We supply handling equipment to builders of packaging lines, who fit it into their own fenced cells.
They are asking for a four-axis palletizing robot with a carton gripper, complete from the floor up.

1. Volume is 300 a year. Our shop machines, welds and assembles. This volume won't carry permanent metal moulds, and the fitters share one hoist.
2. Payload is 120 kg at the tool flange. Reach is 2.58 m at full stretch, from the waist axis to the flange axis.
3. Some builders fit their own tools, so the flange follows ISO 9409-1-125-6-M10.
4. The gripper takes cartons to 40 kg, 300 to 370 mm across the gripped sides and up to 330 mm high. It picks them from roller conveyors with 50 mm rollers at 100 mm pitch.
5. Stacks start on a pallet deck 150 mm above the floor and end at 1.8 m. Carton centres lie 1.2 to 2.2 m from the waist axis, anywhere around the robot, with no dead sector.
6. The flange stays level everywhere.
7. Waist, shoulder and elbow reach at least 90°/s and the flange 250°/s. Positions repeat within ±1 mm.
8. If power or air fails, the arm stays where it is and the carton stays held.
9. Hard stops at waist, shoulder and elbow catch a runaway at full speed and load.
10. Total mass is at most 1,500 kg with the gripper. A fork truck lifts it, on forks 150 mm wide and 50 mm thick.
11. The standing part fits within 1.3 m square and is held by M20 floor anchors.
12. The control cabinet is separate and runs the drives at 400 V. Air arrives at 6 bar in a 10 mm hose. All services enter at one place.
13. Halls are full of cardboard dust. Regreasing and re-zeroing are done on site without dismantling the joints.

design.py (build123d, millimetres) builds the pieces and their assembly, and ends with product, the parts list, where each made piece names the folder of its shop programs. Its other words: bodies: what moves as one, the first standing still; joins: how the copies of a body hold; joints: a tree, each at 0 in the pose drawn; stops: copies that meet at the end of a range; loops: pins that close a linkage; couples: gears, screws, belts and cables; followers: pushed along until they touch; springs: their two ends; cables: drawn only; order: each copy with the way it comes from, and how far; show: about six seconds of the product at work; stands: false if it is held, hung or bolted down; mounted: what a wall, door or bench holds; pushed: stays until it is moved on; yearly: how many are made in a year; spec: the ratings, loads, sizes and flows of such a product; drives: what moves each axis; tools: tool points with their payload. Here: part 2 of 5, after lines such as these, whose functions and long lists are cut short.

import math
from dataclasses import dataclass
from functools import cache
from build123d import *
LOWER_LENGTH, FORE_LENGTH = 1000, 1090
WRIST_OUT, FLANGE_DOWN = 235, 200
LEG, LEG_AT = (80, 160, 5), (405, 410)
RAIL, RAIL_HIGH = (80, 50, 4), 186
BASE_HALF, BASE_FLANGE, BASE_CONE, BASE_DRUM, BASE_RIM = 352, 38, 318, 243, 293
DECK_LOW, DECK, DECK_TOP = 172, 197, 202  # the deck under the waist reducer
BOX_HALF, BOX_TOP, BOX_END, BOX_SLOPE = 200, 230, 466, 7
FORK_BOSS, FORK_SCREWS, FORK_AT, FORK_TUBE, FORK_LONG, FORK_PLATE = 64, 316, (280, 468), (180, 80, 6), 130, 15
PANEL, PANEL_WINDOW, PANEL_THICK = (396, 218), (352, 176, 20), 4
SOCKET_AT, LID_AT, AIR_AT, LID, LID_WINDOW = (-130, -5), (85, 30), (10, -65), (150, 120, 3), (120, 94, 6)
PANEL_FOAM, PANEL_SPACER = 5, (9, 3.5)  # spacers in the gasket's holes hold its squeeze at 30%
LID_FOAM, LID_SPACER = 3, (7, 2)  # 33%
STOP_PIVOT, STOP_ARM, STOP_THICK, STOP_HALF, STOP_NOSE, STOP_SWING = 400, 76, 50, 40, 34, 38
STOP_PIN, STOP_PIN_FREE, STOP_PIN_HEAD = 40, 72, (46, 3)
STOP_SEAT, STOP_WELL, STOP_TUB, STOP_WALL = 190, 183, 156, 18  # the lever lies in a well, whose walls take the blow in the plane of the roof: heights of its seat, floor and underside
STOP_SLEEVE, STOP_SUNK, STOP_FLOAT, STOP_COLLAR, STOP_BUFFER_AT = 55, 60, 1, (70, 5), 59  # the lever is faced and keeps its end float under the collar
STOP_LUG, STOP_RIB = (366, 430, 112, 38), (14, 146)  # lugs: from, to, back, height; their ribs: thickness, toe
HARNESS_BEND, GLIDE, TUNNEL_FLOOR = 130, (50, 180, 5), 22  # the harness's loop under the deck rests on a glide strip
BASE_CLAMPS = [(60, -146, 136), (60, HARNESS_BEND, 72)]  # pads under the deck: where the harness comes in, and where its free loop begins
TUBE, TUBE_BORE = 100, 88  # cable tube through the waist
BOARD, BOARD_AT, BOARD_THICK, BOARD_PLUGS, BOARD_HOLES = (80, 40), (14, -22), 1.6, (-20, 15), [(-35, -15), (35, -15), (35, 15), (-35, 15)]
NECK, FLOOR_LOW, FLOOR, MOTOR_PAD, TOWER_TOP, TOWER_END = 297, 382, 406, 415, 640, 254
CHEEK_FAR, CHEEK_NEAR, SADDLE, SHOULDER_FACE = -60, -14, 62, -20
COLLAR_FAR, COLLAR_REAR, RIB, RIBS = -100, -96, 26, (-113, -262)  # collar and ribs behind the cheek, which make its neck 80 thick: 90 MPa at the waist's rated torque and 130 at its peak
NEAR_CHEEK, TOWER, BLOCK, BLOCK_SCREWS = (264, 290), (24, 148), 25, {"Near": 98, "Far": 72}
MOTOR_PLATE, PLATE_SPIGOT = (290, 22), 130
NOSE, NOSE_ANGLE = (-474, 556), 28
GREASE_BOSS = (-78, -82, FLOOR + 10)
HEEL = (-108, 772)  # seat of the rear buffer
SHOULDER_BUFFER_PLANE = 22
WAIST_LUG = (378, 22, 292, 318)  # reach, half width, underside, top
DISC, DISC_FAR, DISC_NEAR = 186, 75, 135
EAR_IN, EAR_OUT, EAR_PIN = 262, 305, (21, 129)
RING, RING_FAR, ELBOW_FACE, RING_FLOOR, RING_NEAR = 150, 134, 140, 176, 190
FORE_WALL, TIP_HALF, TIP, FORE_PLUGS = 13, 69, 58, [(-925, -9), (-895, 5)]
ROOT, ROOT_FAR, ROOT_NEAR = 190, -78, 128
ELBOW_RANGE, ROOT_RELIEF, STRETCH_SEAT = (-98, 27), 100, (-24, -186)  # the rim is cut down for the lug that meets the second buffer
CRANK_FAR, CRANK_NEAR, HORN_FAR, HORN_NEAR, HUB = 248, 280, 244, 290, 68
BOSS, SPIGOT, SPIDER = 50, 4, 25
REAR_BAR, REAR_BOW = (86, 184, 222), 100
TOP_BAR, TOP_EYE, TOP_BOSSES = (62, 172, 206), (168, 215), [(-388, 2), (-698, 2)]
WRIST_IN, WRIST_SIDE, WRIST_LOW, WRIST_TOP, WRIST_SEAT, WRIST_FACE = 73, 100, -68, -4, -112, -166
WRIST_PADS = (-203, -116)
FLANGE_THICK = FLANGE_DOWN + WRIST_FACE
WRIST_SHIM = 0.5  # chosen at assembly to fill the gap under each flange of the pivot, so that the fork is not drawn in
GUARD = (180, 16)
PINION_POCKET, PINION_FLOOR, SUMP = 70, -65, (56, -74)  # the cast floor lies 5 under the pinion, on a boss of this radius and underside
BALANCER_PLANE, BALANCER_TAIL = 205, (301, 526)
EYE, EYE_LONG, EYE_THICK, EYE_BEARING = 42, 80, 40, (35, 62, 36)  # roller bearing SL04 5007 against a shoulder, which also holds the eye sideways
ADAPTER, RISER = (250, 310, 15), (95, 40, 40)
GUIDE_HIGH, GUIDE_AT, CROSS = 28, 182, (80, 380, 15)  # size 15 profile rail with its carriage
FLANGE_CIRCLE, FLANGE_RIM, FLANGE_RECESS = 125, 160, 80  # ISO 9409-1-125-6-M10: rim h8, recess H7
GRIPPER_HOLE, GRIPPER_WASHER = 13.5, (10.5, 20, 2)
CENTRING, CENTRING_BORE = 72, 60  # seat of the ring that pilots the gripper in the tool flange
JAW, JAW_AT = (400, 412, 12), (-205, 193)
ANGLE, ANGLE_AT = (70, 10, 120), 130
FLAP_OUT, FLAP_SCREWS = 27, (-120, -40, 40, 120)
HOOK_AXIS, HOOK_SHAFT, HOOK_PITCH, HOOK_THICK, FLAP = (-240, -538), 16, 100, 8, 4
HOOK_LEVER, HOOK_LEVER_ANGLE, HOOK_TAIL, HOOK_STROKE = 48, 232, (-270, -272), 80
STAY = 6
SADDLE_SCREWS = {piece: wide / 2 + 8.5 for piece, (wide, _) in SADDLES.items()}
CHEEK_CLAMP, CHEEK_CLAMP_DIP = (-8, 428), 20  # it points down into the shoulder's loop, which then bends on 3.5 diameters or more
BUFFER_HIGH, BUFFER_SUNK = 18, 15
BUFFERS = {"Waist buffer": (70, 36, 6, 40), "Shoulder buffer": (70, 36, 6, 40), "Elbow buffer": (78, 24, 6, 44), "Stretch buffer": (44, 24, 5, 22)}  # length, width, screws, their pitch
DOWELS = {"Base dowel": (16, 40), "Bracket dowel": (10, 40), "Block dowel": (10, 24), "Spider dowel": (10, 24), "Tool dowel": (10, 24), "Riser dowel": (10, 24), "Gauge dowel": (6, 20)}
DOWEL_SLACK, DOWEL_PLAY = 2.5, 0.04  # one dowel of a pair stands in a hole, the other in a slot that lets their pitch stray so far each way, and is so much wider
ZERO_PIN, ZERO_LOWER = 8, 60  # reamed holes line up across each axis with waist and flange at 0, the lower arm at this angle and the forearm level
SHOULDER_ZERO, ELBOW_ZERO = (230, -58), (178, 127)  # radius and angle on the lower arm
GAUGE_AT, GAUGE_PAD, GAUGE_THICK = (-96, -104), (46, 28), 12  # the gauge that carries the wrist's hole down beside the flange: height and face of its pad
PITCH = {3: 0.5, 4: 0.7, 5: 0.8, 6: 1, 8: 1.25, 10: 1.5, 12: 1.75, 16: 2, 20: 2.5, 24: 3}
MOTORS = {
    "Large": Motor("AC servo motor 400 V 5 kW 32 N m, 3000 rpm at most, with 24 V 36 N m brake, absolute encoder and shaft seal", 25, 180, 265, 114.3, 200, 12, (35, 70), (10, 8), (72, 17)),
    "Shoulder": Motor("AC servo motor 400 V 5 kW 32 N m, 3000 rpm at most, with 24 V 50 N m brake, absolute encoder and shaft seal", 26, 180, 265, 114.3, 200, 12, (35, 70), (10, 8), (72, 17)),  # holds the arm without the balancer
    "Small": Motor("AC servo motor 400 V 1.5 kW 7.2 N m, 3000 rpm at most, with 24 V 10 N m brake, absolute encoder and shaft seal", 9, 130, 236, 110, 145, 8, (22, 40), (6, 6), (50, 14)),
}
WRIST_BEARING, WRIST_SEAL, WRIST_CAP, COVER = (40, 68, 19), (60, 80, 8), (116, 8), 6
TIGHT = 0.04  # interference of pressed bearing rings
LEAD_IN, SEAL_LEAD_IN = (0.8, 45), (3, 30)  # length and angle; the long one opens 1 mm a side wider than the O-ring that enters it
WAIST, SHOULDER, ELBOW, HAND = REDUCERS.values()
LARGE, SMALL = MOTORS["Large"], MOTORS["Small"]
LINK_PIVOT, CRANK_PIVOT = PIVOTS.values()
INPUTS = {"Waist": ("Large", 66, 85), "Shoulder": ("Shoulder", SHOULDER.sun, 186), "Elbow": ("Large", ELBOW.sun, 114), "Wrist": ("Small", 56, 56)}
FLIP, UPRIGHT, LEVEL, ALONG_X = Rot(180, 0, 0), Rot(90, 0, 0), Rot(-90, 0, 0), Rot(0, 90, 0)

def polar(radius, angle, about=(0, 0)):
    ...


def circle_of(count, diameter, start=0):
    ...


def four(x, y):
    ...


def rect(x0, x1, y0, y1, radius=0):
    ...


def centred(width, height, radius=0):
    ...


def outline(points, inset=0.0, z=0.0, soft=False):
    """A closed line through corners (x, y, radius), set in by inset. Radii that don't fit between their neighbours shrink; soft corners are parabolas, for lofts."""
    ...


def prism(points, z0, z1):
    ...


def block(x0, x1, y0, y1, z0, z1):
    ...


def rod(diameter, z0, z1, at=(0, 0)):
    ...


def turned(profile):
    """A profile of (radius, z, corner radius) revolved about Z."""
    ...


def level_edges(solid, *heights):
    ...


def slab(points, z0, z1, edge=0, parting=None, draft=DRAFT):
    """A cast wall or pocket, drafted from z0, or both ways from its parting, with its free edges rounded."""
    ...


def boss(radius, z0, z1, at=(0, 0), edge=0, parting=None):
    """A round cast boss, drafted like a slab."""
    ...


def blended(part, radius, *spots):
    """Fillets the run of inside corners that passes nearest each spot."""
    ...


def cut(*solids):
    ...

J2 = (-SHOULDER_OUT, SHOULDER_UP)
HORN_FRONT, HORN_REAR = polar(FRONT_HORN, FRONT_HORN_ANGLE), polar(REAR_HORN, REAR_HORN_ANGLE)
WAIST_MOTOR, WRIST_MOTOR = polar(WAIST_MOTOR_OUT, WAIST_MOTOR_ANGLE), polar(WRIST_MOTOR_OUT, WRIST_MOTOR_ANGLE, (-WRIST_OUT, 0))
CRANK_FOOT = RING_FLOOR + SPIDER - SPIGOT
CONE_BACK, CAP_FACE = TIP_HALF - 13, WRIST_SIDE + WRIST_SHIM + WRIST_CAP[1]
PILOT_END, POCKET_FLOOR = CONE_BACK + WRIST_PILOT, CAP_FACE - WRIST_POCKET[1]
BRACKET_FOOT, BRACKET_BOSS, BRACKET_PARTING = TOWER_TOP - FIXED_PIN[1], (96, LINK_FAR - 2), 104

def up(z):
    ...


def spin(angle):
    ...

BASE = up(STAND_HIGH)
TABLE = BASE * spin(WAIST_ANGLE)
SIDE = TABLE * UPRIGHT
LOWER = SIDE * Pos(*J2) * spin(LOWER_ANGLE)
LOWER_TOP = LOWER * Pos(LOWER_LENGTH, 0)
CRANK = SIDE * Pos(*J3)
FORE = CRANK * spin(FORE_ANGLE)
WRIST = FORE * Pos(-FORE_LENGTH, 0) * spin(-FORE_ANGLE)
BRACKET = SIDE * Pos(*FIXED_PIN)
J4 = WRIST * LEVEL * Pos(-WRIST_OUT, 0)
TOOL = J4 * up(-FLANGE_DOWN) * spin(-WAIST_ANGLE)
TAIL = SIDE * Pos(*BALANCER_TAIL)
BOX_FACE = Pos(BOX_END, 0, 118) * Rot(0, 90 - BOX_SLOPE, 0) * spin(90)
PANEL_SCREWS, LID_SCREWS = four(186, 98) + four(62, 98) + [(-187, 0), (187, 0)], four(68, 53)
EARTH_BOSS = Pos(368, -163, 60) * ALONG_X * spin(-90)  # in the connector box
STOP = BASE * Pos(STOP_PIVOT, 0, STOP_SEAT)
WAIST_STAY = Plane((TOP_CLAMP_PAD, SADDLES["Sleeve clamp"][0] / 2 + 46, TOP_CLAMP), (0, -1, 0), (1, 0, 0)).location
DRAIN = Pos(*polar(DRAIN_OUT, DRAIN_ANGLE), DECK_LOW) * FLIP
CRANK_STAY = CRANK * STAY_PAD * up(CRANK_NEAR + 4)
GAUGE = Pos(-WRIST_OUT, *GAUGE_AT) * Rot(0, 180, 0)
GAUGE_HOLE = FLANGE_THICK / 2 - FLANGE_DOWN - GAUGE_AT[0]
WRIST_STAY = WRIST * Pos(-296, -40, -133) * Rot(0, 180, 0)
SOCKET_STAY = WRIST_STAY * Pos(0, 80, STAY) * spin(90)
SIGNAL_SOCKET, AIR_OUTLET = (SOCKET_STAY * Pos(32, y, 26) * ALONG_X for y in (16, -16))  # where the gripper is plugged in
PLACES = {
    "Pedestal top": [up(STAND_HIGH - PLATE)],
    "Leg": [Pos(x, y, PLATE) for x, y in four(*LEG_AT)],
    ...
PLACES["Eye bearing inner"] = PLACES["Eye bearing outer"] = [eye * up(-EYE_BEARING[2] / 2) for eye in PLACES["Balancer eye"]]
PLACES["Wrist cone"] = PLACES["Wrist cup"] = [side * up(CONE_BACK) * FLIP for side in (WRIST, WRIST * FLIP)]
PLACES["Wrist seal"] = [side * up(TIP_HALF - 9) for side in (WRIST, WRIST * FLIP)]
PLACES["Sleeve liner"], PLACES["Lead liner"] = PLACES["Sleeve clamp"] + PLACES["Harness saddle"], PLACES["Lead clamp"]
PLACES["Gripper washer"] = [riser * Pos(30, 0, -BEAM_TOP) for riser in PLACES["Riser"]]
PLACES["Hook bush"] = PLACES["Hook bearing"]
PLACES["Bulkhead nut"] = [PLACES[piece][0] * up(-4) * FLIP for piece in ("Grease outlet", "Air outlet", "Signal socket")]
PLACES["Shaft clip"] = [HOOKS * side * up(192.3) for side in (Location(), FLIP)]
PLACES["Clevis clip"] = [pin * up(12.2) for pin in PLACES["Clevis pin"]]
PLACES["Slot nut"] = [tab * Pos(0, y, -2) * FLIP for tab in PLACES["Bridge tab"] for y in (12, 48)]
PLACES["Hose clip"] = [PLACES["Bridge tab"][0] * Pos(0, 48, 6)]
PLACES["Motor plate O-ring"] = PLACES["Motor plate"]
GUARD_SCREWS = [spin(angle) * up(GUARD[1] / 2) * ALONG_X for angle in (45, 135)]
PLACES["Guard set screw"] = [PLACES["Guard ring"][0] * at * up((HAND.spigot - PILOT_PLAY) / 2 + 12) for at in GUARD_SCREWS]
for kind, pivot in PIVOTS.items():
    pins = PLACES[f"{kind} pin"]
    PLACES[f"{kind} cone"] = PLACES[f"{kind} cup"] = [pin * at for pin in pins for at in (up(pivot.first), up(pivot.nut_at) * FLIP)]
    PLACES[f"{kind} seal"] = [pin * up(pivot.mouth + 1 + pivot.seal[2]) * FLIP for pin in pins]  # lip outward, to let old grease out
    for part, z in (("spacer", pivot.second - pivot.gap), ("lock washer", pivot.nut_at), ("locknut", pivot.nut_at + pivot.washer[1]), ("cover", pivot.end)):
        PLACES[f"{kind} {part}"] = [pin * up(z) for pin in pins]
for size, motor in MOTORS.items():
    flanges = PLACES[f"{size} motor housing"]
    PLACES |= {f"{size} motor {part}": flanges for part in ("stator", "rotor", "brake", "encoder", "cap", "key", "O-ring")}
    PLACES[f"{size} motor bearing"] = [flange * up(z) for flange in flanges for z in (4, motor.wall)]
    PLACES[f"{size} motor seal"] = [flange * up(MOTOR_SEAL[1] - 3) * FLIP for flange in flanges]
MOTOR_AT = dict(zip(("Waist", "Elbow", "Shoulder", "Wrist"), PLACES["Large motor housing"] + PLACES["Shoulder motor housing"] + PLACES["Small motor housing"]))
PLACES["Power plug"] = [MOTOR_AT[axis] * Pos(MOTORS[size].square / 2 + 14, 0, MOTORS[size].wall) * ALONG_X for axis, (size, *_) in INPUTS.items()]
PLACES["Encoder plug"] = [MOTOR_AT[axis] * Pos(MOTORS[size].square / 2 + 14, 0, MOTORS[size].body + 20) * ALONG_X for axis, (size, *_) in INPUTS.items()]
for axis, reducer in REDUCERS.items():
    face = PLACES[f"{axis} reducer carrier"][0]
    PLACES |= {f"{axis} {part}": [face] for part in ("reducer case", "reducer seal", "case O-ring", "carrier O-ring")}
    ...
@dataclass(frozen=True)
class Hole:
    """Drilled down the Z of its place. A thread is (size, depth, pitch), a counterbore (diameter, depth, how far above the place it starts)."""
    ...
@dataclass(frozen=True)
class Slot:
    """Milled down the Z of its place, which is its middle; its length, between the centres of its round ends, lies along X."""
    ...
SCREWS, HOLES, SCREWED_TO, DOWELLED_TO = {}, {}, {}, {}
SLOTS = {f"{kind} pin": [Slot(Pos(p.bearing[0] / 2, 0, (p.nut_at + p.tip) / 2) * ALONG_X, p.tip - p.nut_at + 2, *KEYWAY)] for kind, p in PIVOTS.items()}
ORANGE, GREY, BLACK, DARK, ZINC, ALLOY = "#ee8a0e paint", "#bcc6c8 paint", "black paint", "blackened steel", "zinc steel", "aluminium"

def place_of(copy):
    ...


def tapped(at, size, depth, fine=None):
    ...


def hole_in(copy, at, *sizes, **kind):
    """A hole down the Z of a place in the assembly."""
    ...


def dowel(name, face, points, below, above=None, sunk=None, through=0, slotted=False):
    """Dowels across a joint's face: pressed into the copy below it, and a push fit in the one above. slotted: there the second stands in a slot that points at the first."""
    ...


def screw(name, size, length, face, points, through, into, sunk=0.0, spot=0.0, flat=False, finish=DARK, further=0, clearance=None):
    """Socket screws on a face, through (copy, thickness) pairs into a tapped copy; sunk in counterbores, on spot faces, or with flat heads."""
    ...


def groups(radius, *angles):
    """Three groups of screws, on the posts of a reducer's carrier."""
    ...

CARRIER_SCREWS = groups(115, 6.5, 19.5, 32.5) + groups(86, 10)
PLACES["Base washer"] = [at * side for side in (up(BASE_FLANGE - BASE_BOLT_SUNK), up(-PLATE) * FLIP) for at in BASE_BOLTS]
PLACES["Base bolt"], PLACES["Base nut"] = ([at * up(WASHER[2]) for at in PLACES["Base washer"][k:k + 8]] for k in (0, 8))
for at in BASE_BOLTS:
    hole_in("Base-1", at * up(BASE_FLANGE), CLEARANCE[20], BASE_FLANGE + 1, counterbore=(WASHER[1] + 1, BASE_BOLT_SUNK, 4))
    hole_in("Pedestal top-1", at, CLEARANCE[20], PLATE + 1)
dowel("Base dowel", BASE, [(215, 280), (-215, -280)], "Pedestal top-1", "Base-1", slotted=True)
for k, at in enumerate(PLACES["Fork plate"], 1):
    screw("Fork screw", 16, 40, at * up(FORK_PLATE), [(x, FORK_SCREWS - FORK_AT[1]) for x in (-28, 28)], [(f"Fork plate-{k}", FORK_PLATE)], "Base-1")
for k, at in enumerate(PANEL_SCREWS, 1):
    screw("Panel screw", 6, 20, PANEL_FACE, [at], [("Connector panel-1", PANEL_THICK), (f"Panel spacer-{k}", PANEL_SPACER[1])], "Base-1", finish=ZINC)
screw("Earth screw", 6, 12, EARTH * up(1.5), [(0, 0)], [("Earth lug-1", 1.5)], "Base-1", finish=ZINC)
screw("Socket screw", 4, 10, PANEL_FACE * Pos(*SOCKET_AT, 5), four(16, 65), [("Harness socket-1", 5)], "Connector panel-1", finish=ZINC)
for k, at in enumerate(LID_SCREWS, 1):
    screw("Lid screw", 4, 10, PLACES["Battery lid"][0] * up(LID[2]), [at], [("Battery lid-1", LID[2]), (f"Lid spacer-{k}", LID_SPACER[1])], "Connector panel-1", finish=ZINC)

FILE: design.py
screw("Battery screw", 3, 10, PLACES["Battery pack"][0] * FLIP * up(LID[2]), [(-40, 0), (40, 0)], [("Battery lid-1", LID[2])], "Battery pack-1")
for k, at in enumerate(PLACES["Board spacer"], 1):
    screw("Spacer screw", 3, 8, at * FLIP * up(LID[2]), [(0, 0)], [("Battery lid-1", LID[2])], f"Board spacer-{k}")
    screw("Board screw", 3, 6, at * up(12 + BOARD_THICK), [(0, 0)], [("Battery board-1", BOARD_THICK)], f"Board spacer-{k}")
STOP_TOP = STOP_THICK + STOP_FLOAT + STOP_COLLAR[1]
screw("Stop screw", 12, 140, STOP * up(STOP_TOP), [(0, 0)], [("Stop sleeve-1", STOP_SUNK + STOP_TOP)], "Base-1", finish=ORANGE)  # 2 d of thread

screw("Waist carrier screw", 12, 45, BASE * up(DECK_LOW) * FLIP, groups(145, 6.5, 19.5, 32.5), [("Base-1", DECK - DECK_LOW)], "Waist reducer carrier-1", sunk=2)
screw("Waist case screw", 12, 60, TABLE * up(DECK + WAIST.flange[0]) * FLIP, circle_of(16, 410, 11.25), [("Waist reducer case-1", 40)], "Turntable-1")
screw("Shoulder case screw", 12, 55, LOWER * up(SHOULDER_FACE + SHOULDER.flange[0]) * FLIP, circle_of(24, 345), [("Shoulder reducer case-1", 35)], "Lower arm-1", finish=ORANGE)
screw("Shoulder carrier screw", 12, 45, PLACES["Motor plate"][0], CARRIER_SCREWS, [("Turntable-1", SHOULDER_FACE - CHEEK_FAR)], "Shoulder reducer carrier-1", sunk=13)
screw("Motor plate screw", 10, 30, PLACES["Motor plate"][0] * up(MOTOR_PLATE[1]), groups(133, 48), [("Motor plate-1", MOTOR_PLATE[1])], "Turntable-1", sunk=11)
screw("Elbow case screw", 12, 55, FORE * up(ELBOW_FACE - ELBOW.flange[0]), circle_of(16, 304, 11.25), [("Elbow reducer case-1", 28)], "Forearm-1", finish=ORANGE)
screw("Elbow carrier screw", 12, 45, LOWER_TOP * up(RING_FLOOR), CARRIER_SCREWS, [("Lower arm-1", RING_FLOOR - ELBOW_FACE)], "Elbow reducer carrier-1", sunk=9, finish=ORANGE)
screw("Spider screw", 12, 30, LOWER_TOP * up(RING_FLOOR + SPIDER), groups(112, 53), [("Crank spider-1", SPIDER)], "Lower arm-1", sunk=13, finish=ORANGE)
dowel("Spider dowel", LOWER_TOP * up(RING_FLOOR), [polar(86, 60), polar(86, 300)], "Lower arm-1", "Crank spider-1", slotted=True)
screw("Wrist case screw", 8, 40, J4 * up(WRIST_FACE + HAND.flange[0]) * FLIP, circle_of(16, 166, 11.25), [("Wrist reducer case-1", 22)], "Wrist housing-1", finish=ORANGE)
screw("Gauge screw", 8, 25, WRIST * GAUGE * up(GAUGE_THICK), [(0, 0)], [("Zero gauge-1", GAUGE_THICK)], "Wrist housing-1")
dowel("Gauge dowel", WRIST * GAUGE, [(-15, 0), (15, 0)], "Wrist housing-1", "Zero gauge-1", through=GAUGE_THICK, slotted=True)
screw("Flange screw", 10, 35, TOOL * spin(30) * FLIP, groups(53, 12), [("Tool flange-1", FLANGE_DOWN + WRIST_FACE)], "Wrist reducer carrier-1", sunk=11)
for axis, copy, seat, length in (("Waist", 1, "Turntable-1", 35), ("Shoulder", 1, "Motor plate-1", 35), ("Elbow", 2, "Forearm-1", 45), ("Wrist", 1, "Wrist housing-1", 30)):  # over 2 d of thread in aluminium
    size = INPUTS[axis][0]
    motor = MOTORS[size]
    screw(f"{axis} motor screw", motor.screw, length, MOTOR_AT[axis] * up(motor.flange), circle_of(4, motor.circle, 45), [(f"{size} motor housing-{copy}", motor.flange)], seat, further=6 * (axis == "Shoulder"))
    screw(f"{axis} gear screw", 6, 20, MOTOR_AT[axis] * FLIP * up(motor.shaft[1] + 8), [(0, 0)], [(f"{axis} input gear-1", 8)], f"{size} motor rotor-{copy}")

screw("Bracket screw", 10, 40, BRACKET * LEVEL * up(BRACKET_FOOT + 32), [*((x, -66) for x in (22, 70, 118, 166)), (166, -135)], [("Link bracket-1", 32)], "Turntable-1", sunk=8, spot=2, finish=ORANGE, further=16)
dowel("Bracket dowel", BRACKET * LEVEL * up(BRACKET_FOOT), [(46, -66), (142, -66)], "Turntable-1", "Link bracket-1", sunk=14, through=32, slotted=True)
PIN_HOLDERS = [("Link bracket-1", BRACKET_BOSS), ("Crank-1", (HORN_FAR, HORN_NEAR)), ("Crank-1", (HORN_FAR, HORN_NEAR)), ("Top link-1", TOP_EYE)]
PIN_HOUSINGS = ["Rear link-1", "Rear link-1", "Top link-1", "Wrist housing-1"]
for k, (at, (holder, (z0, z1)), housing) in enumerate(zip(PLACES["Link pin"], PIN_HOLDERS, PIN_HOUSINGS), 1):
    grip = z1 - z0 - SPIGOT
    screw("Link pin screw", 8, 40, at * FLIP * up(grip), circle_of(6, 38, 30), [(holder, grip)], f"Link pin-{k}", sunk=grip - 30, spot=10 * (k == 1), finish=ORANGE)
    screw("Link cover screw", 5, 16, at * up(LINK_PIVOT.end + COVER), circle_of(6, 76), [(f"Link cover-{k}", COVER)], housing, flat=True, finish=ORANGE)
screw("Crank pin screw", 8, 20, CRANK * up(RING_FLOOR) * FLIP, circle_of(6, 50), [("Crank spider-1", SPIDER - SPIGOT)], "Crank pin-1", sunk=11)
screw("Crank cover screw", 6, 16, PLACES["Crank cover"][0] * up(COVER), circle_of(6, 106, 30), [("Crank cover-1", COVER)], "Crank-1", flat=True, finish=ORANGE)
for k, copy in enumerate(("Wrist pin-1", "Wrist cap-1"), 1):
    screw("Wrist pin screw", 6, 20, place_of(copy) * up(CAP_FACE), circle_of(6, 98, 30), [(copy, WRIST_CAP[1]), (f"Wrist shim-{k}", WRIST_SHIM)], "Wrist housing-1", flat=True, finish=ORANGE)
screw("Wrist tie screw", 12, 40, place_of("Wrist cap-1") * up(POCKET_FLOOR), [(0, 0)], [("Wrist cap-1", POCKET_FLOOR - PILOT_END)], "Wrist pin-1", finish=ORANGE)
screw("Head pin screw", 6, 16, LOWER * Pos(*EAR_PIN, EAR_OUT + COVER), circle_of(4, 74, 20), [("Balancer head pin-1", COVER)], "Lower arm-1", flat=True)
for side, y in BLOCK_SCREWS.items():
    screw("Block screw", 10, 50, PLACES[f"{side} balancer block"][0] * Pos(TOWER_END + 28 - BALANCER_TAIL[0], 0, BLOCK / 2) * ALONG_X, [(0, -y), (0, y)], [(f"{side} balancer block-1", 28)], "Turntable-1", finish=ORANGE)
    dowel("Block dowel", PLACES[f"{side} balancer block"][0] * Pos(TOWER_END - BALANCER_TAIL[0], 0, BLOCK / 2) * ALONG_X, [(0, 24 - y), (0, y - 24)], "Turntable-1", f"{side} balancer block-1", slotted=True)
screw("Tail pin screw", 5, 16, TAIL * up(NEAR_CHEEK[0] + BLOCK), [(0, -10), (0, 10)], [("Near balancer block-1", 10)], "Balancer tail pin-1", sunk=3, finish=ORANGE)
for (piece, (*_, size, pitch)), seat in zip(BUFFERS.items(), ("Stop lever-1", "Turntable-1", "Forearm-1", "Forearm-1")):
    for k, at in enumerate(PLACES[piece], 1):
        screw(f"{piece} screw", size, 12 if piece == "Waist buffer" else 16, at * up(BUFFER_HIGH), [(-pitch / 2, 0), (pitch / 2, 0)], [(f"{piece}-{k}", BUFFER_HIGH)], seat, sunk=BUFFER_SUNK)
screw("Waist stay screw", 6, 16, PLACES["Waist stay"][0] * up(STAY), [(12, -12), (12, 12)], [("Waist stay-1", STAY)], "Turntable-1")
screw("Socket stay screw", 5, 10, SOCKET_STAY * up(4), [(9, -24), (9, 24)], [("Socket stay-1", 4)], "Wrist stay-1")
for at in (SIGNAL_SOCKET, AIR_OUTLET):
    hole_in("Socket stay-1", at, 16.5, 5)
screw("Turntable stay screw", 8, 16, PLACES["Turntable stay"][0] * up(4), [(16, -22), (16, 22)], [("Turntable stay-1", 4)], "Turntable-1")
screw("Wrist stay screw", 6, 16, WRIST_STAY * up(STAY), [(-24, 0), (24, 0)], [("Wrist stay-1", STAY)], "Wrist housing-1")
screw("Crank stay screw", 6, 16, CRANK_STAY * up(STAY), [(11, -24), (11, 24)], [("Crank stay-1", STAY)], "Crank-1")
for k, at in enumerate(PLACES["Arm stay"], 1):
    screw("Arm stay screw", 6, 16, at * Pos(25, 0, 3), [(0, -31), (0, 31)], [(f"Arm stay-{k}", 3)], "Lower arm-1", further=10)
for saddle, under, into in (
        ("Harness saddle-1", [("Arm stay-1", 3)], "Lower arm-1"), ("Harness saddle-2", [("Arm stay-2", 3)], "Lower arm-1"), ("Harness saddle-3", [], "Crank stay-1"),
        ("Sleeve clamp-1", [], "Turntable-1"), ("Sleeve clamp-2", [], "Forearm-1"), ("Sleeve clamp-3", [], "Base-1"), ("Sleeve clamp-4", [], "Waist stay-1"), ("Sleeve clamp-5", [], "Base-1"),
        ("Lead clamp-1", [], "Forearm-1"), ("Lead clamp-2", [], "Wrist stay-1"), ("Conduit clamp-1", [], "Wrist stay-1")):
    feet = [(0, side * SADDLE_SCREWS[saddle[:-2]]) for side in (-1, 1)]
    screw(*(("Short saddle screw", 6, 8) if "stay" in into else ("Saddle screw", 6, 16)), place_of(saddle) * up(2), feet, [(saddle, 2), *under], into, finish=ZINC, further=12 * (into not in ("Turntable-1", "Base-1")))
screw("Cheek plug screw", 10, 16, SIDE * up(NEAR_CHEEK[1]), [(160, 574), (201, 574)], [], "Turntable-1", further=12)
screw("Forearm plug screw", 12, 16, FORE * up(71), FORE_PLUGS, [], "Forearm-1", further=4)

# ISO 9409-1-125-6-M10
screw("Tool screw", 10, 30, TOOL * up(-ADAPTER[2]) * FLIP, circle_of(6, FLANGE_CIRCLE), [("Adapter plate-1", ADAPTER[2])], "Tool flange-1", finish=ZINC)
dowel("Tool dowel", TOOL * FLIP, [(0, -FLANGE_CIRCLE / 2)], "Tool flange-1", "Adapter plate-1", through=ADAPTER[2])
# The adapter stays on the robot; the gripper comes off it whole, by four screws from above
for k, at in enumerate(PLACES["Riser"], 1):
    screw("Riser screw", 8, 45, at * up(RISER[2]), [(-32, 0), (4, 0)], [(f"Riser-{k}", RISER[2])], f"Beam-{(k + 1) // 2}", sunk=11, finish=ZINC, further=6)
    screw("Gripper screw", 10, 40, place_of(f"Gripper washer-{k}") * up(GRIPPER_WASHER[2]), [(0, 0)], [(f"Gripper washer-{k}", GRIPPER_WASHER[2]), ("Adapter plate-1", ADAPTER[2])], f"Riser-{k}", finish=ZINC, clearance=GRIPPER_HOLE)
ROUND_DOWEL, SLOT_DOWEL = (place_of(riser) * Pos(-14, 0, RISER[2]) for riser in ("Riser-1", "Riser-3"))
dowel("Riser dowel", ROUND_DOWEL, [(0, 0)], "Riser-1", "Adapter plate-1", through=ADAPTER[2])
dowel("Riser dowel", SLOT_DOWEL, [(0, 0)], "Riser-3")
DOWEL_LINE = Plane(SLOT_DOWEL.position, ROUND_DOWEL.position - SLOT_DOWEL.position, (0, 0, 1)).location
SLOTS["Adapter plate"] = [Slot(place_of("Adapter plate-1").inverse() * DOWEL_LINE * up(ADAPTER[2]), 2 * DOWEL_SLACK, DOWELS["Riser dowel"][0] + DOWEL_PLAY, ADAPTER[2] + 0.5)]
for k, x in enumerate(FLAP_SCREWS, 1):
    screw("Flap screw", 4, 35, PLACES["Hook flap"][0] * up(FLAP), [(x, 10)], [("Hook flap-1", FLAP), (f"Flap spacer-{k}", FLAP_OUT - HOOK_SHAFT / 2)], "Hook shaft-1", flat=True, finish=ZINC, further=5)
for k in (1, 2):
    screw("Rail screw", 4, 20, PLACES["Guide rail"][k - 1] * up(15), [(60 * i, 0) for i in range(-2, 3)], [(f"Guide rail-{k}", 15)], f"Beam-{k}", sunk=5)
    screw("Packer screw", 8, 45, PLACES["Packer"][k - 1] * up(-CROSS[2]) * FLIP, [(-20, 0), (20, 0)], [("Fixed cross plate-1", CROSS[2]), (f"Packer-{k}", GUIDE_HIGH)], f"Beam-{3 - k}", sunk=9, finish=ZINC, further=11)
    screw("Bridge screw", 6, 20, PLACES["Bridge tab"][k - 1] * up(6), [(-15, -CROSS[2] / 2), (15, -CROSS[2] / 2)], [(f"Bridge tab-{k}", 6)], "Valve bridge-1", finish=ZINC)
    screw("Hook bearing screw", 6, 16, PLACES["Hook bearing"][k - 1] * Pos(JAW_AT[0] - HOOK_AXIS[0], 0, 10) * ALONG_X, [(0, 30), (0, 95)], [("Fixed jaw-1", JAW[2])], f"Hook bearing-{k}", sunk=6.5, finish=ZINC, further=6)
for k, at in enumerate(PLACES["Carriage"], 1):
    screw("Carriage screw", 4, 16, at * up(GUIDE_HIGH + CROSS[2]), four(13, 13), [("Moving cross plate-1", CROSS[2])], f"Carriage-{k}", sunk=4.5, finish=ZINC)
for k in (1, 3, 4):
    screw("Tab screw", 6, 14, place_of(f"Slot nut-{k}") * FLIP * up(8), [(0, 0)], [(f"Bridge tab-{(k + 1) // 2}", 8)], f"Slot nut-{k}", finish=ZINC)
screw("Hose clip screw", 6, 16, PLACES["Hose clip"][0] * up(2), [(0, 0)], [("Hose clip-1", 2), ("Bridge tab-1", 8)], "Slot nut-2", finish=ZINC)
for k, at in enumerate(PLACES["Jaw angle"], 1):
    side = "Fixed" if k < 3 else "Moving"
    screw("Jaw screw", 8, 22, at * ALONG_X * up(ANGLE[1]), [(x, y) for x in (-40, 40) for y in (30, 56)], [(f"Jaw angle-{k}", ANGLE[1])], f"{side} jaw-1", finish=ZINC, further=2)
    screw("Angle screw", 8, 25, at * LEVEL * up(ANGLE[1]), [(x, y) for x in (30, 56) for y in (-40, 40)], [(f"Jaw angle-{k}", ANGLE[1])], f"{side} cross plate-1", finish=ZINC, further=2)
screw("Cylinder screw", 6, 25, PLACES["Moving cross plate"][0] * up(CROSS[2]), [(x, y) for x in (-10, 30) for y in (-22, 22)], [("Moving cross plate-1", CROSS[2])], "Clamp cylinder-1", finish=ZINC)
screw("Coupling screw", 6, 20, PLACES["Rod coupling"][0] * up(10), four(22, 20), [("Rod coupling-1", 10)], "Fixed jaw-1", finish=ZINC, further=3)
screw("Cylinder foot screw", 6, 20, PLACES["Cylinder foot"][0] * Pos(JAW_AT[0] - JAW[2] - 8 - HOOK_TAIL[0], 0) * ALONG_X * FLIP, [(0, y) for y in (18, 32, 81, 95)], [("Cylinder foot-1", 8)], "Fixed jaw-1", finish=ZINC, further=2)
screw("Valve screw", 5, 25, PLACES["Valve bridge"][0] * FLIP, four(15, 30), [("Valve bridge-1", CROSS[2])], "Valve island-1", finish=ZINC)

# The grease plugs, the zeroing holes, and the holes by which the castings are held for machining
GREASE_PORTS = [  # M10 x 1 for nipples to DIN 71412, two to each gear room: shoulder, waist (inlet and vent), elbow, wrist
    ("Lower arm", tapped(Pos(-111, -19, DISC_NEAR), 10, 34, 1)), ("Motor plate", Hole(Pos(0, -MOTOR_PLATE[0] / 2, MOTOR_PLATE[1] / 2) * UPRIGHT, 9, 90, (10, 14, 1))),
    ("Turntable", tapped(Pos(*GREASE_BOSS), 10, 40, 1)), ("Turntable", tapped(Pos(215, 80, FLOOR), 10, 34, 1)),
    ("Forearm", tapped(Pos(0, -135, ROOT_FAR) * FLIP, 10, 34, 1)), ("Forearm", tapped(Pos(*polar(135, 25), ROOT_FAR) * FLIP, 10, 34, 1)),
    ("Wrist housing", tapped(LEVEL * Pos(-190, -20, WRIST_TOP - 5), 10, 34, 1)), ("Wrist housing", tapped(LEVEL * Pos(-318, 90, SUMP[1]) * FLIP, 10, 24, 1))]
PLACES["Grease plug"] = [PLACES[piece][0] * port.at for piece, port in GREASE_PORTS]
# M6 for nipples to DIN 71412: in the covers of the link and crank pivots, and between the bearings of the wrist's. Their plugs go in with sealant
PIVOT_PORTS = [*((f"{cover}-{k}", up(COVER)) for cover in ("Link cover", "Crank cover") for k in range(1, len(PLACES[cover]) + 1)), ("Forearm-1", Pos(-FORE_LENGTH, TIP) * LEVEL)]
PLACES["Pivot plug"] = [place_of(copy) * at for copy, at in PIVOT_PORTS]
for k, (copy, at) in enumerate(PIVOT_PORTS, 1):
    SCREWED_TO[f"Pivot plug-{k}"] = copy
    if copy.endswith("-1"):
        HOLES[copy[:-2]].append(Hole(at, 5, 34, (6, 8, PITCH[6])))
CLAMP_HOLES = {
    "Base": [Hole(Pos(x, y, BASE_FLANGE), 8.5, 30) for x, y in four(172, 312)],
    "Turntable": [
        *(Hole(Pos(*polar(290, a), 320) * FLIP, 8.5, 88) for a in (45, 125, 215, 320)),
        # through collar, rim and bridge, where the stress stays under 30 MPa
        *(Hole(UPRIGHT * Pos(*polar(176, a, J2), COLLAR_FAR) * FLIP, 8.5, 81) for a in (226, 240, 254)),
        *(Hole(UPRIGHT * Pos(*polar(157, a, J2), CHEEK_FAR - 3) * FLIP, 6.8, 50) for a in (80, 105, 130, 155, 180)),
        *(Hole(UPRIGHT * Pos(*at, TOWER[0] + 4) * FLIP, 8.5, 31) for at in ((-62, 710), (-20, 620)))],
    "Lower arm": [Hole(GREASE_PORTS[0][1].at, 8.5, 30), *(Hole(Pos(x, y) * wall, 8.5, 22) for x, y, far in ((375, 42, 92), (570, 42, 117), (745, 45, 136)) for wall in (up(272), up(far) * FLIP))],
    "Forearm": [Hole(Pos(8, -199, ROOT_NEAR - 1), 8.5, 59), *(Hole(Pos(*at) * wall, 8.5, 24) for at in FORE_PLUGS for wall in (up(71), up(-67) * FLIP))],
    "Rear link": [Hole(Pos(x, y, REAR_BAR[2] + 3), 8.5, 43) for x, y in ((78, -14), (66, -48), (500, -REAR_BOW), (922, -14), (934, -48))],
    "Top link": [Hole(Pos(x, y, TOP_BAR[2] + 3), 8.5, 39) for x, y in ((-80, 13), (-80, -13), *TOP_BOSSES, (-1008, 13), (-1008, -13))],
    "Crank": [Hole(Pos(*horn, HORN_NEAR), 6.8, 40) for horn in (HORN_FRONT, HORN_REAR)],
    "Crank spider": [Hole(Pos(*at, SPIDER), 8.5, SPIDER + 1) for at in circle_of(3, 130, 60)],
    "Tool flange": [Hole(Pos(*at) * FLIP, 8.5, FLANGE_THICK + 1) for at in circle_of(2, FLANGE_CIRCLE)],
    "Wrist housing": [Hole(LEVEL * Pos(x, y, WRIST_LOW) * FLIP, 8.5, 16) for x in (-112, -134) for y in (50, 0, -50)],
}
for piece, holes in CLAMP_HOLES.items():
    HOLES[piece] += holes
for piece, port in GREASE_PORTS:
    HOLES[piece].append(port)
HOLES["Guard ring"] = [tapped(at * up(GUARD[0] / 2), 6, 18) for at in GUARD_SCREWS]
HOLES["Panel gasket"] = [Hole(Pos(*at, PANEL_FOAM), PANEL_SPACER[0], PANEL_FOAM + 1) for at in PANEL_SCREWS]
HOLES["Lid gasket"] = [Hole(Pos(*at, LID_FOAM), LID_SPACER[0], LID_FOAM + 1) for at in LID_SCREWS]
HOLES["Wrist housing"] += [tapped(Pos(x, y, WRIST_SIDE - 1), 6, 10) for x in WRIST_PADS for y in (-18, -42)]
HOLES["Base"].append(tapped(DRAIN, 10, DECK - DECK_LOW + 3, 1))
HOLES["Lower arm"] += [tapped(Pos(x, y, 162) * LEVEL, 6, 12) for x, y in ((905, 165), (950, 167))]  # for accessories
for piece, at in (("Top link", Pos(-FORE_LENGTH, 0, TOP_EYE[1])), ("Balancer head pin", up(EAR_OUT + COVER))):  # for a jacking screw or puller
    HOLES[piece].append(Hole(at, 6.8, 44 if piece == "Top link" else 20, (8, 16, PITCH[8])))
HOLES["Near balancer block"].append(Hole(up(BLOCK), 5, 11))
WAIST_ZERO, FLANGE_ZERO = polar(290, 26), spin(90) * ALONG_X
for piece, at, depth in (
        ("Base", Pos(*WAIST_ZERO, BOX_TOP), 9), ("Turntable", Pos(*WAIST_ZERO, 320) * FLIP, 28),
        ("Lower arm", Pos(*polar(*SHOULDER_ZERO), 100), 24), ("Turntable", UPRIGHT * Pos(*polar(SHOULDER_ZERO[0], SHOULDER_ZERO[1] + ZERO_LOWER, J2), SADDLE - 4), 33),
        ("Lower arm", Pos(*polar(*ELBOW_ZERO, (LOWER_LENGTH, 0)), 188), 52), ("Forearm", Pos(*polar(ELBOW_ZERO[0], ELBOW_ZERO[1] + ZERO_LOWER), ROOT_RELIEF), 12),
        ("Tool flange", up(FLANGE_THICK / 2) * FLANGE_ZERO * up(FLANGE_RIM / 2), 8), ("Zero gauge", Pos(0, GAUGE_HOLE, GAUGE_THICK), GAUGE_THICK + 3)):
    HOLES[piece].append(Hole(at, ZERO_PIN, depth, reamed=True))
HOLES["Balancer eye"] = [tapped(Pos(EYE_LONG, 0) * ALONG_X, 24, 34)]
HOLES["Leg"] = [Hole(Pos(0, LEG[1] / 2, 640) * LEVEL, 5, 7)]  # vent for welding
HOLES["Long rail"] = HOLES["Side rail"] = [Hole(Pos(0, -RAIL[1] / 2, 60) * UPRIGHT, 5, 6)]  # vent for welding


def drill(piece):
    """Cuts the holes and slots of a piece."""
    tools = [prism(centred(s.length, s.width), -s.depth, 1).fuse(*(rod(s.width, -s.depth, 1, (end * s.length / 2, 0)) for end in (-1, 1))).moved(s.at) for s in SLOTS.get(piece, ())]
    for hole in HOLES.get(piece, ()):
        radius, top = hole.drill / 2, 3
        side = [(radius, top)]
        if hole.thread:
            side = [(hole.thread[0] / 2, top), (hole.thread[0] / 2, -hole.thread[1]), (radius, -hole.thread[1])]
        elif hole.counterbore:
            wide, deep, above = hole.counterbore
            side = [(wide / 2, above + top), (wide / 2, -deep), (radius, -deep)]
        elif hole.countersink:
            side = [(hole.countersink / 2 + 1, 1), (radius, radius - hole.countersink / 2)]
        tools.append(turned([(0, side[0][1]), *side, (radius, -hole.depth), (0, -hole.depth - 0.6 * radius)]).moved(hole.at))
    if tools:
        cut(*tools)


# ================================================================ castings
@dataclass(frozen=True)
class Seat:
    """A machined round recess, sunk down the Z of its place. mouth: how deep its lead-in lies, if it has one."""
    at: Location
    diameter: float
    depth: float
    mouth: float | None = 0
    lead_in: tuple = LEAD_IN

    flare = property(lambda s: math.tan(math.radians(s.lead_in[1])))


def pivot_seats(pivot, pin):
    """Seal seat, two bearing seats and the bore between them, round a pin."""
    mouth, end, (_, outer, width) = pin * up(pivot.mouth) * FLIP, pin * up(pivot.end), pivot.bearing
    return [
        Seat(mouth, pivot.seal[1], pivot.seal[2] + 1), Seat(mouth, outer - TIGHT, pivot.first + width - pivot.mouth, pivot.seal[2] + 1),
        Seat(end, outer - TIGHT, pivot.end - pivot.second), Seat(end, outer - 6, pivot.end - pivot.first - width, None)]


def local(piece, copy):
    return PLACES[piece][0].inverse() * place_of(copy)


ELBOW_SUNK = ROOT_NEAR - ELBOW_FACE + ELBOW.flange[1]
EYE_MOUTH = FLIP * up(EYE_BEARING[2] / 2)

SEATS = {
    "Base": [Seat(up(DECK_TOP), WAIST.hub, DECK_TOP - DECK), Seat(up(DECK_TOP), TUBE, DECK_TOP - DECK_LOW, None), Seat(Pos(STOP_PIVOT, 0, STOP_SEAT), STOP_SLEEVE, STOP_SUNK)],
    "Turntable": [
        Seat(up(NECK) * FLIP, WAIST.spigot, 30, lead_in=SEAL_LEAD_IN), Seat(up(FLOOR_LOW - 2) * FLIP, 120, 14), Seat(Pos(*WAIST_MOTOR, MOTOR_PAD), LARGE.spigot, MOTOR_PAD - FLOOR_LOW + 2),
        Seat(UPRIGHT * Pos(*J2, CHEEK_NEAR), SHOULDER.hub, CHEEK_NEAR - SHOULDER_FACE), Seat(UPRIGHT * Pos(*J2, CHEEK_FAR) * FLIP, PLATE_SPIGOT, SHOULDER_FACE - CHEEK_FAR),
        Seat(UPRIGHT * Pos(*J2, COLLAR_FAR) * FLIP, MOTOR_PLATE[0] + 6, CHEEK_FAR - COLLAR_FAR, None), Seat(up(DECK + WAIST.upper_bearing) * FLIP, WAIST.bearing[1], WAIST.bearing[2])],
    "Link bracket": [Seat(up(BRACKET_BOSS[1]), LINK_PIVOT.seal[0], SPIGOT)],
    "Lower arm": [
        Seat(up(DISC_FAR) * FLIP, SHOULDER.spigot, 32, lead_in=SEAL_LEAD_IN), Seat(Pos(LOWER_LENGTH, 0, RING_FAR) * FLIP, ELBOW.hub, ELBOW_FACE - RING_FAR),
        Seat(Pos(LOWER_LENGTH, 0, RING_NEAR + 12), 272, RING_NEAR + 12 - RING_FLOOR, None), Seat(Pos(*EAR_PIN, EAR_OUT), 50, EAR_OUT - EAR_IN)],
    "Forearm": [
        Seat(up(ROOT_NEAR), ELBOW.outer + 5, ELBOW_SUNK, None), Seat(up(ROOT_NEAR), ELBOW.spigot, 80, ELBOW_SUNK, SEAL_LEAD_IN), Seat(up(ROOT_FAR) * FLIP, LARGE.spigot, 30),
        *(Seat(Pos(-FORE_LENGTH, 0) * side * up(TIP_HALF), *sizes) for side in (Location(), FLIP) for sizes in ((WRIST_SEAL[1], 9), (WRIST_BEARING[1] - TIGHT, 13 + WRIST_BEARING[2], 9)))],
    "Crank": [*pivot_seats(CRANK_PIVOT, up(CRANK_FOOT)), *(Seat(Pos(*horn, HORN_FAR) * FLIP, LINK_PIVOT.seal[0], SPIGOT) for horn in (HORN_FRONT, HORN_REAR))],
    "Rear link": [seat for k in (1, 2) for seat in pivot_seats(LINK_PIVOT, local("Rear link", f"Link pin-{k}"))],
    "Top link": [*pivot_seats(LINK_PIVOT, local("Top link", "Link pin-3")), Seat(Pos(-FORE_LENGTH, 0, TOP_EYE[0]) * FLIP, LINK_PIVOT.seal[0], SPIGOT)],
    "Wrist housing": [
        *pivot_seats(LINK_PIVOT, local("Wrist housing", "Link pin-4")), *(Seat(side * up(WRIST_SIDE), WRIST_SEAL[0], WRIST_SIDE - WRIST_IN) for side in (Location(), FLIP)),
        Seat(LEVEL * Pos(-WRIST_OUT, 0, WRIST_SEAT) * FLIP, HAND.spigot, 22, lead_in=SEAL_LEAD_IN), Seat(LEVEL * Pos(*WRIST_MOTOR, WRIST_TOP), SMALL.spigot, 8),
        Seat(LEVEL * Pos(-WRIST_OUT, 0, WRIST_FACE + HAND.upper_bearing) * FLIP, HAND.bearing[1], HAND.bearing[2] + 0.3)],
    "Crank spider": [Seat(up(SPIDER), CRANK_PIVOT.seal[0], SPIGOT)],
    "Balancer eye": [Seat(EYE_MOUTH, EYE_BEARING[1] - TIGHT, EYE_BEARING[2]), Seat(EYE_MOUTH, EYE_BEARING[1] - 6, EYE_THICK, None)],
    "Stop lever": [Seat(up(STOP_THICK), STOP_SLEEVE, STOP_THICK), Seat(Pos(-STOP_ARM, 0, STOP_THICK), STOP_PIN, STOP_THICK)],
    "Near balancer block": [Seat(FLIP, EYE_BEARING[0], 15)],
    "Far balancer block": [Seat(FLIP, EYE_BEARING[0], 15)],
    "Adapter plate": [Seat(up(ADAPTER[2]), CENTRING, ADAPTER[2])],
}
HOLES["Lower arm"].append(Hole(Pos(*EAR_PIN, DISC_NEAR), EYE_BEARING[0], 14, reamed=True))


def recess(seat):
    radius, lead = seat.diameter / 2, seat.lead_in[0]
    top = [(0, 1), (radius, 1)] if seat.mouth is None else [(0, 0.5 - seat.mouth), (radius + (lead + 0.5) * seat.flare, 0.5 - seat.mouth), (radius, -seat.mouth - lead)]
    return turned([*top, (radius, -seat.depth), (0, -seat.depth)]).moved(seat.at)


def machine(piece):
    """Cuts the seats and holes of a piece."""
    if piece in SEATS:
        cut(*map(recess, SEATS[piece]))
    drill(piece)


def stop_well():
    """The fan in which the stop lever swings; its buffers meet the two straight walls."""
    rear, wall = STOP_PIVOT + STOP_HALF + 4, polar(STOP_HALF + BUFFER_HIGH, 91 - STOP_SWING, (STOP_PIVOT, 0))
    half = [(rear, 22, 20), (*polar(14, 181 - STOP_SWING, wall), 8), (*polar(STOP_ARM + 32, 181 - STOP_SWING, wall), 12), (BASE_DRUM + 16, 36, 40)]
    return half + [(x, -y, r) for x, y, r in half[::-1]]


@cache
def base_casting():
    edge = [(BASE_HALF, -BASE_HALF, 70), (BASE_HALF, BASE_HALF, 70), (200, BASE_HALF, 15), (182, 332, 15)]
    with BuildPart() as part:
        add(slab(edge + [(-x, y, r) for x, y, r in edge[::-1]] + [(-200, -BASE_HALF, 15), (-182, -332, 15), (182, -332, 15), (200, -BASE_HALF, 15)], 0, BASE_FLANGE, 4))
        add(turned([(0, 20), (BASE_CONE + 8, 20), (BASE_CONE + 1, BASE_FLANGE + 3, 10), (BASE_CONE, 66, 14), (268, 132, 200), (BASE_DRUM + 2, 192, 20), (BASE_DRUM, 259), (BASE_DRUM - 4, 260), (BASE_DRUM - 4, 263), (BASE_DRUM - 1, 264), (BASE_DRUM - 2, BASE_RIM, 3), (0, BASE_RIM)]))
        # connector box
        add(slab([(120, -165), (338, -165, 14), (346, -BOX_HALF - 3, 12), (520, -BOX_HALF - 3), (520, BOX_HALF + 3), (346, BOX_HALF + 3, 12), (338, 165, 14), (120, 165)], 6, BOX_TOP, 6, draft=1))
        cut(block(-300, 300, -200, 200, 0, 100).moved(BOX_FACE))
        for x, y in four(FORK_AT[0], FORK_SCREWS):
            add(slab(centred(96, 46, 20), BASE_FLANGE - 6, FORK_BOSS, 2).moved(Pos(x, y)))
        # lugs of the swinging waist stop, each with two ribs
        (x0, x1, back, high), (rib, toe) = STOP_LUG, STOP_RIB
        for side in (1, -1):
            add(slab(rect(x0, x1, side * (STOP_HALF + 10), side * back, 6), BOX_TOP - 4, BOX_TOP + high, 4))
        add(blended(part.part, 5, (x0, back, BOX_TOP), (x0, -back, BOX_TOP)), mode=Mode.REPLACE)
        for side in (1, -1):
            buttress = [(side * (back - 8), BOX_TOP - 4), (side * (toe + 4), BOX_TOP - 4), (side * (back - 8), BOX_TOP + high - 1)]
            add([Plane.YZ * prism(buttress, x, x + rib) for x in (x0 + 3, x1 - rib - 3)])
        # room under the deck, well of the reducer, cable tunnel
        cut(turned([(0, -1), (BASE_CONE - 13, -1), (BASE_CONE - 15, 60, 10), (255, 124, 200), (236, DECK_LOW, 12), (0, DECK_LOW)]))
        cut(turned([(0, DECK_TOP), (182, DECK_TOP), (186, DECK - 3), (227, DECK - 3, 8), (229, BASE_RIM + 1), (0, BASE_RIM + 1)]))
        cut(slab(rect(200, 380, -148, 148, 10), TUNNEL_FLOOR, DECK_LOW - 4, 8), slab(rect(358, 436, -186, 186, 14), 20, BOX_TOP - 26, 6))
        cut(slab(rect(204, 400, -146, 146, 12), 24, BOX_TOP - 14, 6) - boss(BASE_DRUM + 7, BOX_TOP, STOP_TUB))
        add(boss(12, BOX_TOP - 10, BOX_TOP - 22, WAIST_ZERO, 3))
        cut(prism(centred(*PANEL_WINDOW), -60, 1).moved(BOX_FACE))
        cut(UPRIGHT * prism(rect(-190, 190, -10, 10, 6), -400, 400))
        # the stop lever's well in a tub under the roof, with the seat and boss of its pivot
        tub = Solid.extrude(Face(outline(stop_well(), -STOP_WALL, STOP_TUB)), (0, 0, BOX_TOP - 6 - STOP_TUB))
        add(tub.fillet(8, level_edges(tub, STOP_TUB)) - block(-300, 300, -200, 200, -2, 100).moved(BOX_FACE))
        cut(slab(stop_well(), BOX_TOP + high + 1, STOP_WELL, 4, draft=0))
        add(boss(STOP_COLLAR[0] / 2, STOP_WELL - 2, STOP_SEAT, (STOP_PIVOT, 0)))
        add([boss(radius, STOP_TUB + 2, STOP_SEAT - STOP_SUNK - under, (STOP_PIVOT, 0), 6) for radius, under in ((STOP_SLEEVE / 2 + 20, 10), (22, 44))])
        # pads of the harness clamps, boss of the earth screw
        for x, y, z in BASE_CLAMPS:
            add(slab(centred(32, 90, 8), DECK_LOW + 4, z, 2).moved(Pos(x, y)))
        add(boss(12, -16, 0).moved(EARTH_BOSS))
        add(blended(part.part, 5, (STOP_PIVOT - STOP_SLEEVE / 2 - 20, 0, STOP_TUB), *((x, y, DECK_LOW) for x, y, _ in BASE_CLAMPS)), mode=Mode.REPLACE)
    return blended(blended(part.part, 3, (-BASE_CONE, 0, BASE_FLANGE)), 6, *((x, y, BASE_FLANGE) for x, y in four(FORK_AT[0], FORK_SCREWS)))


@cache
def turntable_casting():
    nose = [(-368, 396), (-372, 442, 30), (-402, 504, 20), polar(-24, NOSE_ANGLE + 90, polar(-20, NOSE_ANGLE, NOSE)) + (8,), polar(-20, NOSE_ANGLE, NOSE) + (8,), polar(50, NOSE_ANGLE, NOSE) + (8,)]
    with BuildPart() as part:
        add(turned([(0, NECK), (234, NECK), (236, 320, 5), (300, 320, 3), (301, 339, 4), (280, 346, 8), (281, 358, 4), (274, 362, 4), (275, FLOOR_LOW + 6), (0, FLOOR_LOW + 6)]))
        floor = [(TOWER_END + 20, -NEAR_CHEEK[1] + 2), (TOWER_END + 20, 170, 60), (130, 292, 160), (-170, 292, 200), (-374, 80, 60), (-374, -120, 60), (-190, -NEAR_CHEEK[1] + 2, 220)]
        add(slab(floor, FLOOR_LOW, FLOOR, 5, parting=FLOOR_LOW + 10))
        # chin under the floor, and the lug that meets the waist stop
        add(UPRIGHT * slab([(-372, 398), (-292, 322), (-260, 322), (-260, 398)], -70, 90, 5, parting=0))
        reach, half, under, over = WAIST_LUG
        add(slab([(-reach, -half, 8), (-300, -half, 19), (-294, -49), (-250, -49), (-250, 49), (-294, 49), (-300, half, 19), (-reach, half, 8)], under, over, 3, parting=305))
        add(UPRIGHT * prism([(-352, over - 2), (-290, over - 2), (-290, over + 20)], 4 - half, half - 4))  # gusset
        add(slab(rect(-295, -246, -60, 52, 8), 330, 286, 3))
        # shoulder cheek with its saddle and nose
        add(UPRIGHT * slab([*nose, (-300, 700), (-130, 768), (-92, 768, 10), (-84, 396)], CHEEK_FAR + 5, SADDLE, 5, parting=0))
        # bridge over the cable tube, and tower for the link bracket
        add(UPRIGHT * slab([(-110, 398), (-110, 766), (-37, 766, 10), (-37, 660, 30), (90, 632), (90, 398)], TOWER[0] + 4, SADDLE - 4, 4, parting=42))
        cut(UPRIGHT * prism([(-83, FLOOR + 0.5), (-83, 590, 62), (74, 590, 62), (74, FLOOR + 0.5)], 0, 80))
        add(slab(rect(70, TOWER_END + 30, -TOWER[1] - 3, -TOWER[0], 14), FLOOR - 8, TOWER_TOP, draft=1))
        cut(Plane.YZ * prism(rect(-TOWER[1] + 25, -TOWER[0] - 18, FLOOR + 4, TOWER_TOP - 24, 12), 92, 400))
        add(slab(centred(38, 74, 5), HEEL[1] - 16, HEEL[1]).moved(Pos(HEEL[0], -SHOULDER_BUFFER_PLANE)))
        cut(UPRIGHT * Pos(*J2) * turned([(0, CHEEK_NEAR - 6), (DISC + 6, CHEEK_NEAR - 6, 6), (DISC + 8, 100), (0, 100)]))
        add(UPRIGHT * boss(166, CHEEK_FAR - 3, CHEEK_NEAR, J2, 3, parting=-36))
        # collar round the motor plate, and two ribs down to the floor
        collar = [(-345, 396), (-364, 442, 30), (-394, 504, 20), (-452, 560, 40), (-458, 660, 10), (-300, 700), (-186, 796, 10), (COLLAR_REAR, 762, 10), (COLLAR_REAR, 396)]
        add(UPRIGHT * slab(collar, CHEEK_FAR + 26, COLLAR_FAR, 5))
        for x in RIBS:
            add(Plane.YZ * slab([(-42, 400), (185, 400), (-COLLAR_FAR - 6, 520), (-COLLAR_FAR - 40, 520), (-42, 470)], x - RIB / 2, x + RIB / 2, 4, parting=x))
        for pocket in ([(-335, 420, 10), (-358, 470, 10), (-278, 458, 10), (-278, 420, 10)], [(-246, 420, 10), (-246, 462, 10), (-180, 488, 100), (-130, 530, 10), (-130, 420, 10)]):
            cut(UPRIGHT * slab(pocket, COLLAR_FAR - 1, SADDLE - 24, 5))
        add(slab(rect(-2, 40, -26, 26, 6), -20, 0, 2).moved(WAIST_STAY))
        add(boss(13, FLOOR - 4, GREASE_BOSS[2], GREASE_BOSS[:2], 2))
        for panel in ([(-345, 424, 10), (-380, 496, 10), (-300, 476, 150), (-222, 490, 10), (-214, 424, 10)], [(-196, 424, 10), (-200, 502, 10), (-140, 542, 150), (-104, 596, 8), (-104, 424, 10)]):
            cut(UPRIGHT * slab(panel, SADDLE + 1, SADDLE - 8, 4, draft=10))
        # near cheek
        add(UPRIGHT * slab([(-135, FLOOR_LOW + 4), (-62, 515, 300), (70, 615, 300), (200, TOWER_TOP, 200), (TOWER_END + 20, TOWER_TOP), (TOWER_END + 20, FLOOR_LOW + 4)], *NEAR_CHEEK, 5, parting=275))
        cut(UPRIGHT * prism(rect(CHEEK_CLAMP[0] + 20, 90, FLOOR + 8, 468, 22), 250, 300))
        add(slab(centred(186, 186, 24), FLOOR - 6, MOTOR_PAD).moved(Pos(*WAIST_MOTOR)))
        cut(block(TOWER_END, 400, -400, 400, FLOOR_LOW - 14, 700))
        # gear room, flattened behind the rear wall; boss of the centre gear's bearing; way for the cable tube
        cut(turned([(0, NECK - 1), (WAIST.spigot / 2, NECK - 1), (WAIST.spigot / 2, NECK + 30), (256, 338, 8), (257, FLOOR_LOW - 2, 8), (0, FLOOR_LOW - 2)]) & block(-300, TOWER_END - 24, -300, 300, 0, FLOOR))
        add(boss(WAIST.bearing[1] / 2 + 16, FLOOR_LOW + 4, DECK + WAIST.upper_bearing, edge=3))
        cut(rod(WAIST.bearing[1] - 10, NECK, FLOOR_LOW - 2), rod(TUBE + 6, NECK, FLOOR + 8))
    return blended(part.part, 6, (WAIST_MOTOR[0] - 93, WAIST_MOTOR[1], FLOOR), (92, 25 - TOWER[1], BALANCER_TAIL[1]))


@cache
def link_bracket_casting():
    parting, foot = BRACKET_PARTING, BRACKET_FOOT
    with BuildPart() as part:
        add(slab([(-28, -20, 20), (4, foot + 20), (182, foot + 20), (152, -140, 60), (58, 4, 30), (0, 30, 10)], 86, 122, 5, parting))
        add(boss(BOSS - 6, *BRACKET_BOSS, edge=3, parting=parting))
        add(slab([(14, -24), (46, foot + 24), (72, foot + 24), (50, -84, 3), (118, foot + 24), (146, foot + 24), (36, -10)], 116, 145, 4))
        add(slab(rect(3, 184, foot - 10, foot + 32, 5), 52, TOWER[1], 3, parting))
        cut(block(-50, 250, foot - 20, foot, 0, 200))
    return blended(part.part, 5, (91, -113, 122), (-14, 4, BRACKET_BOSS[0]))
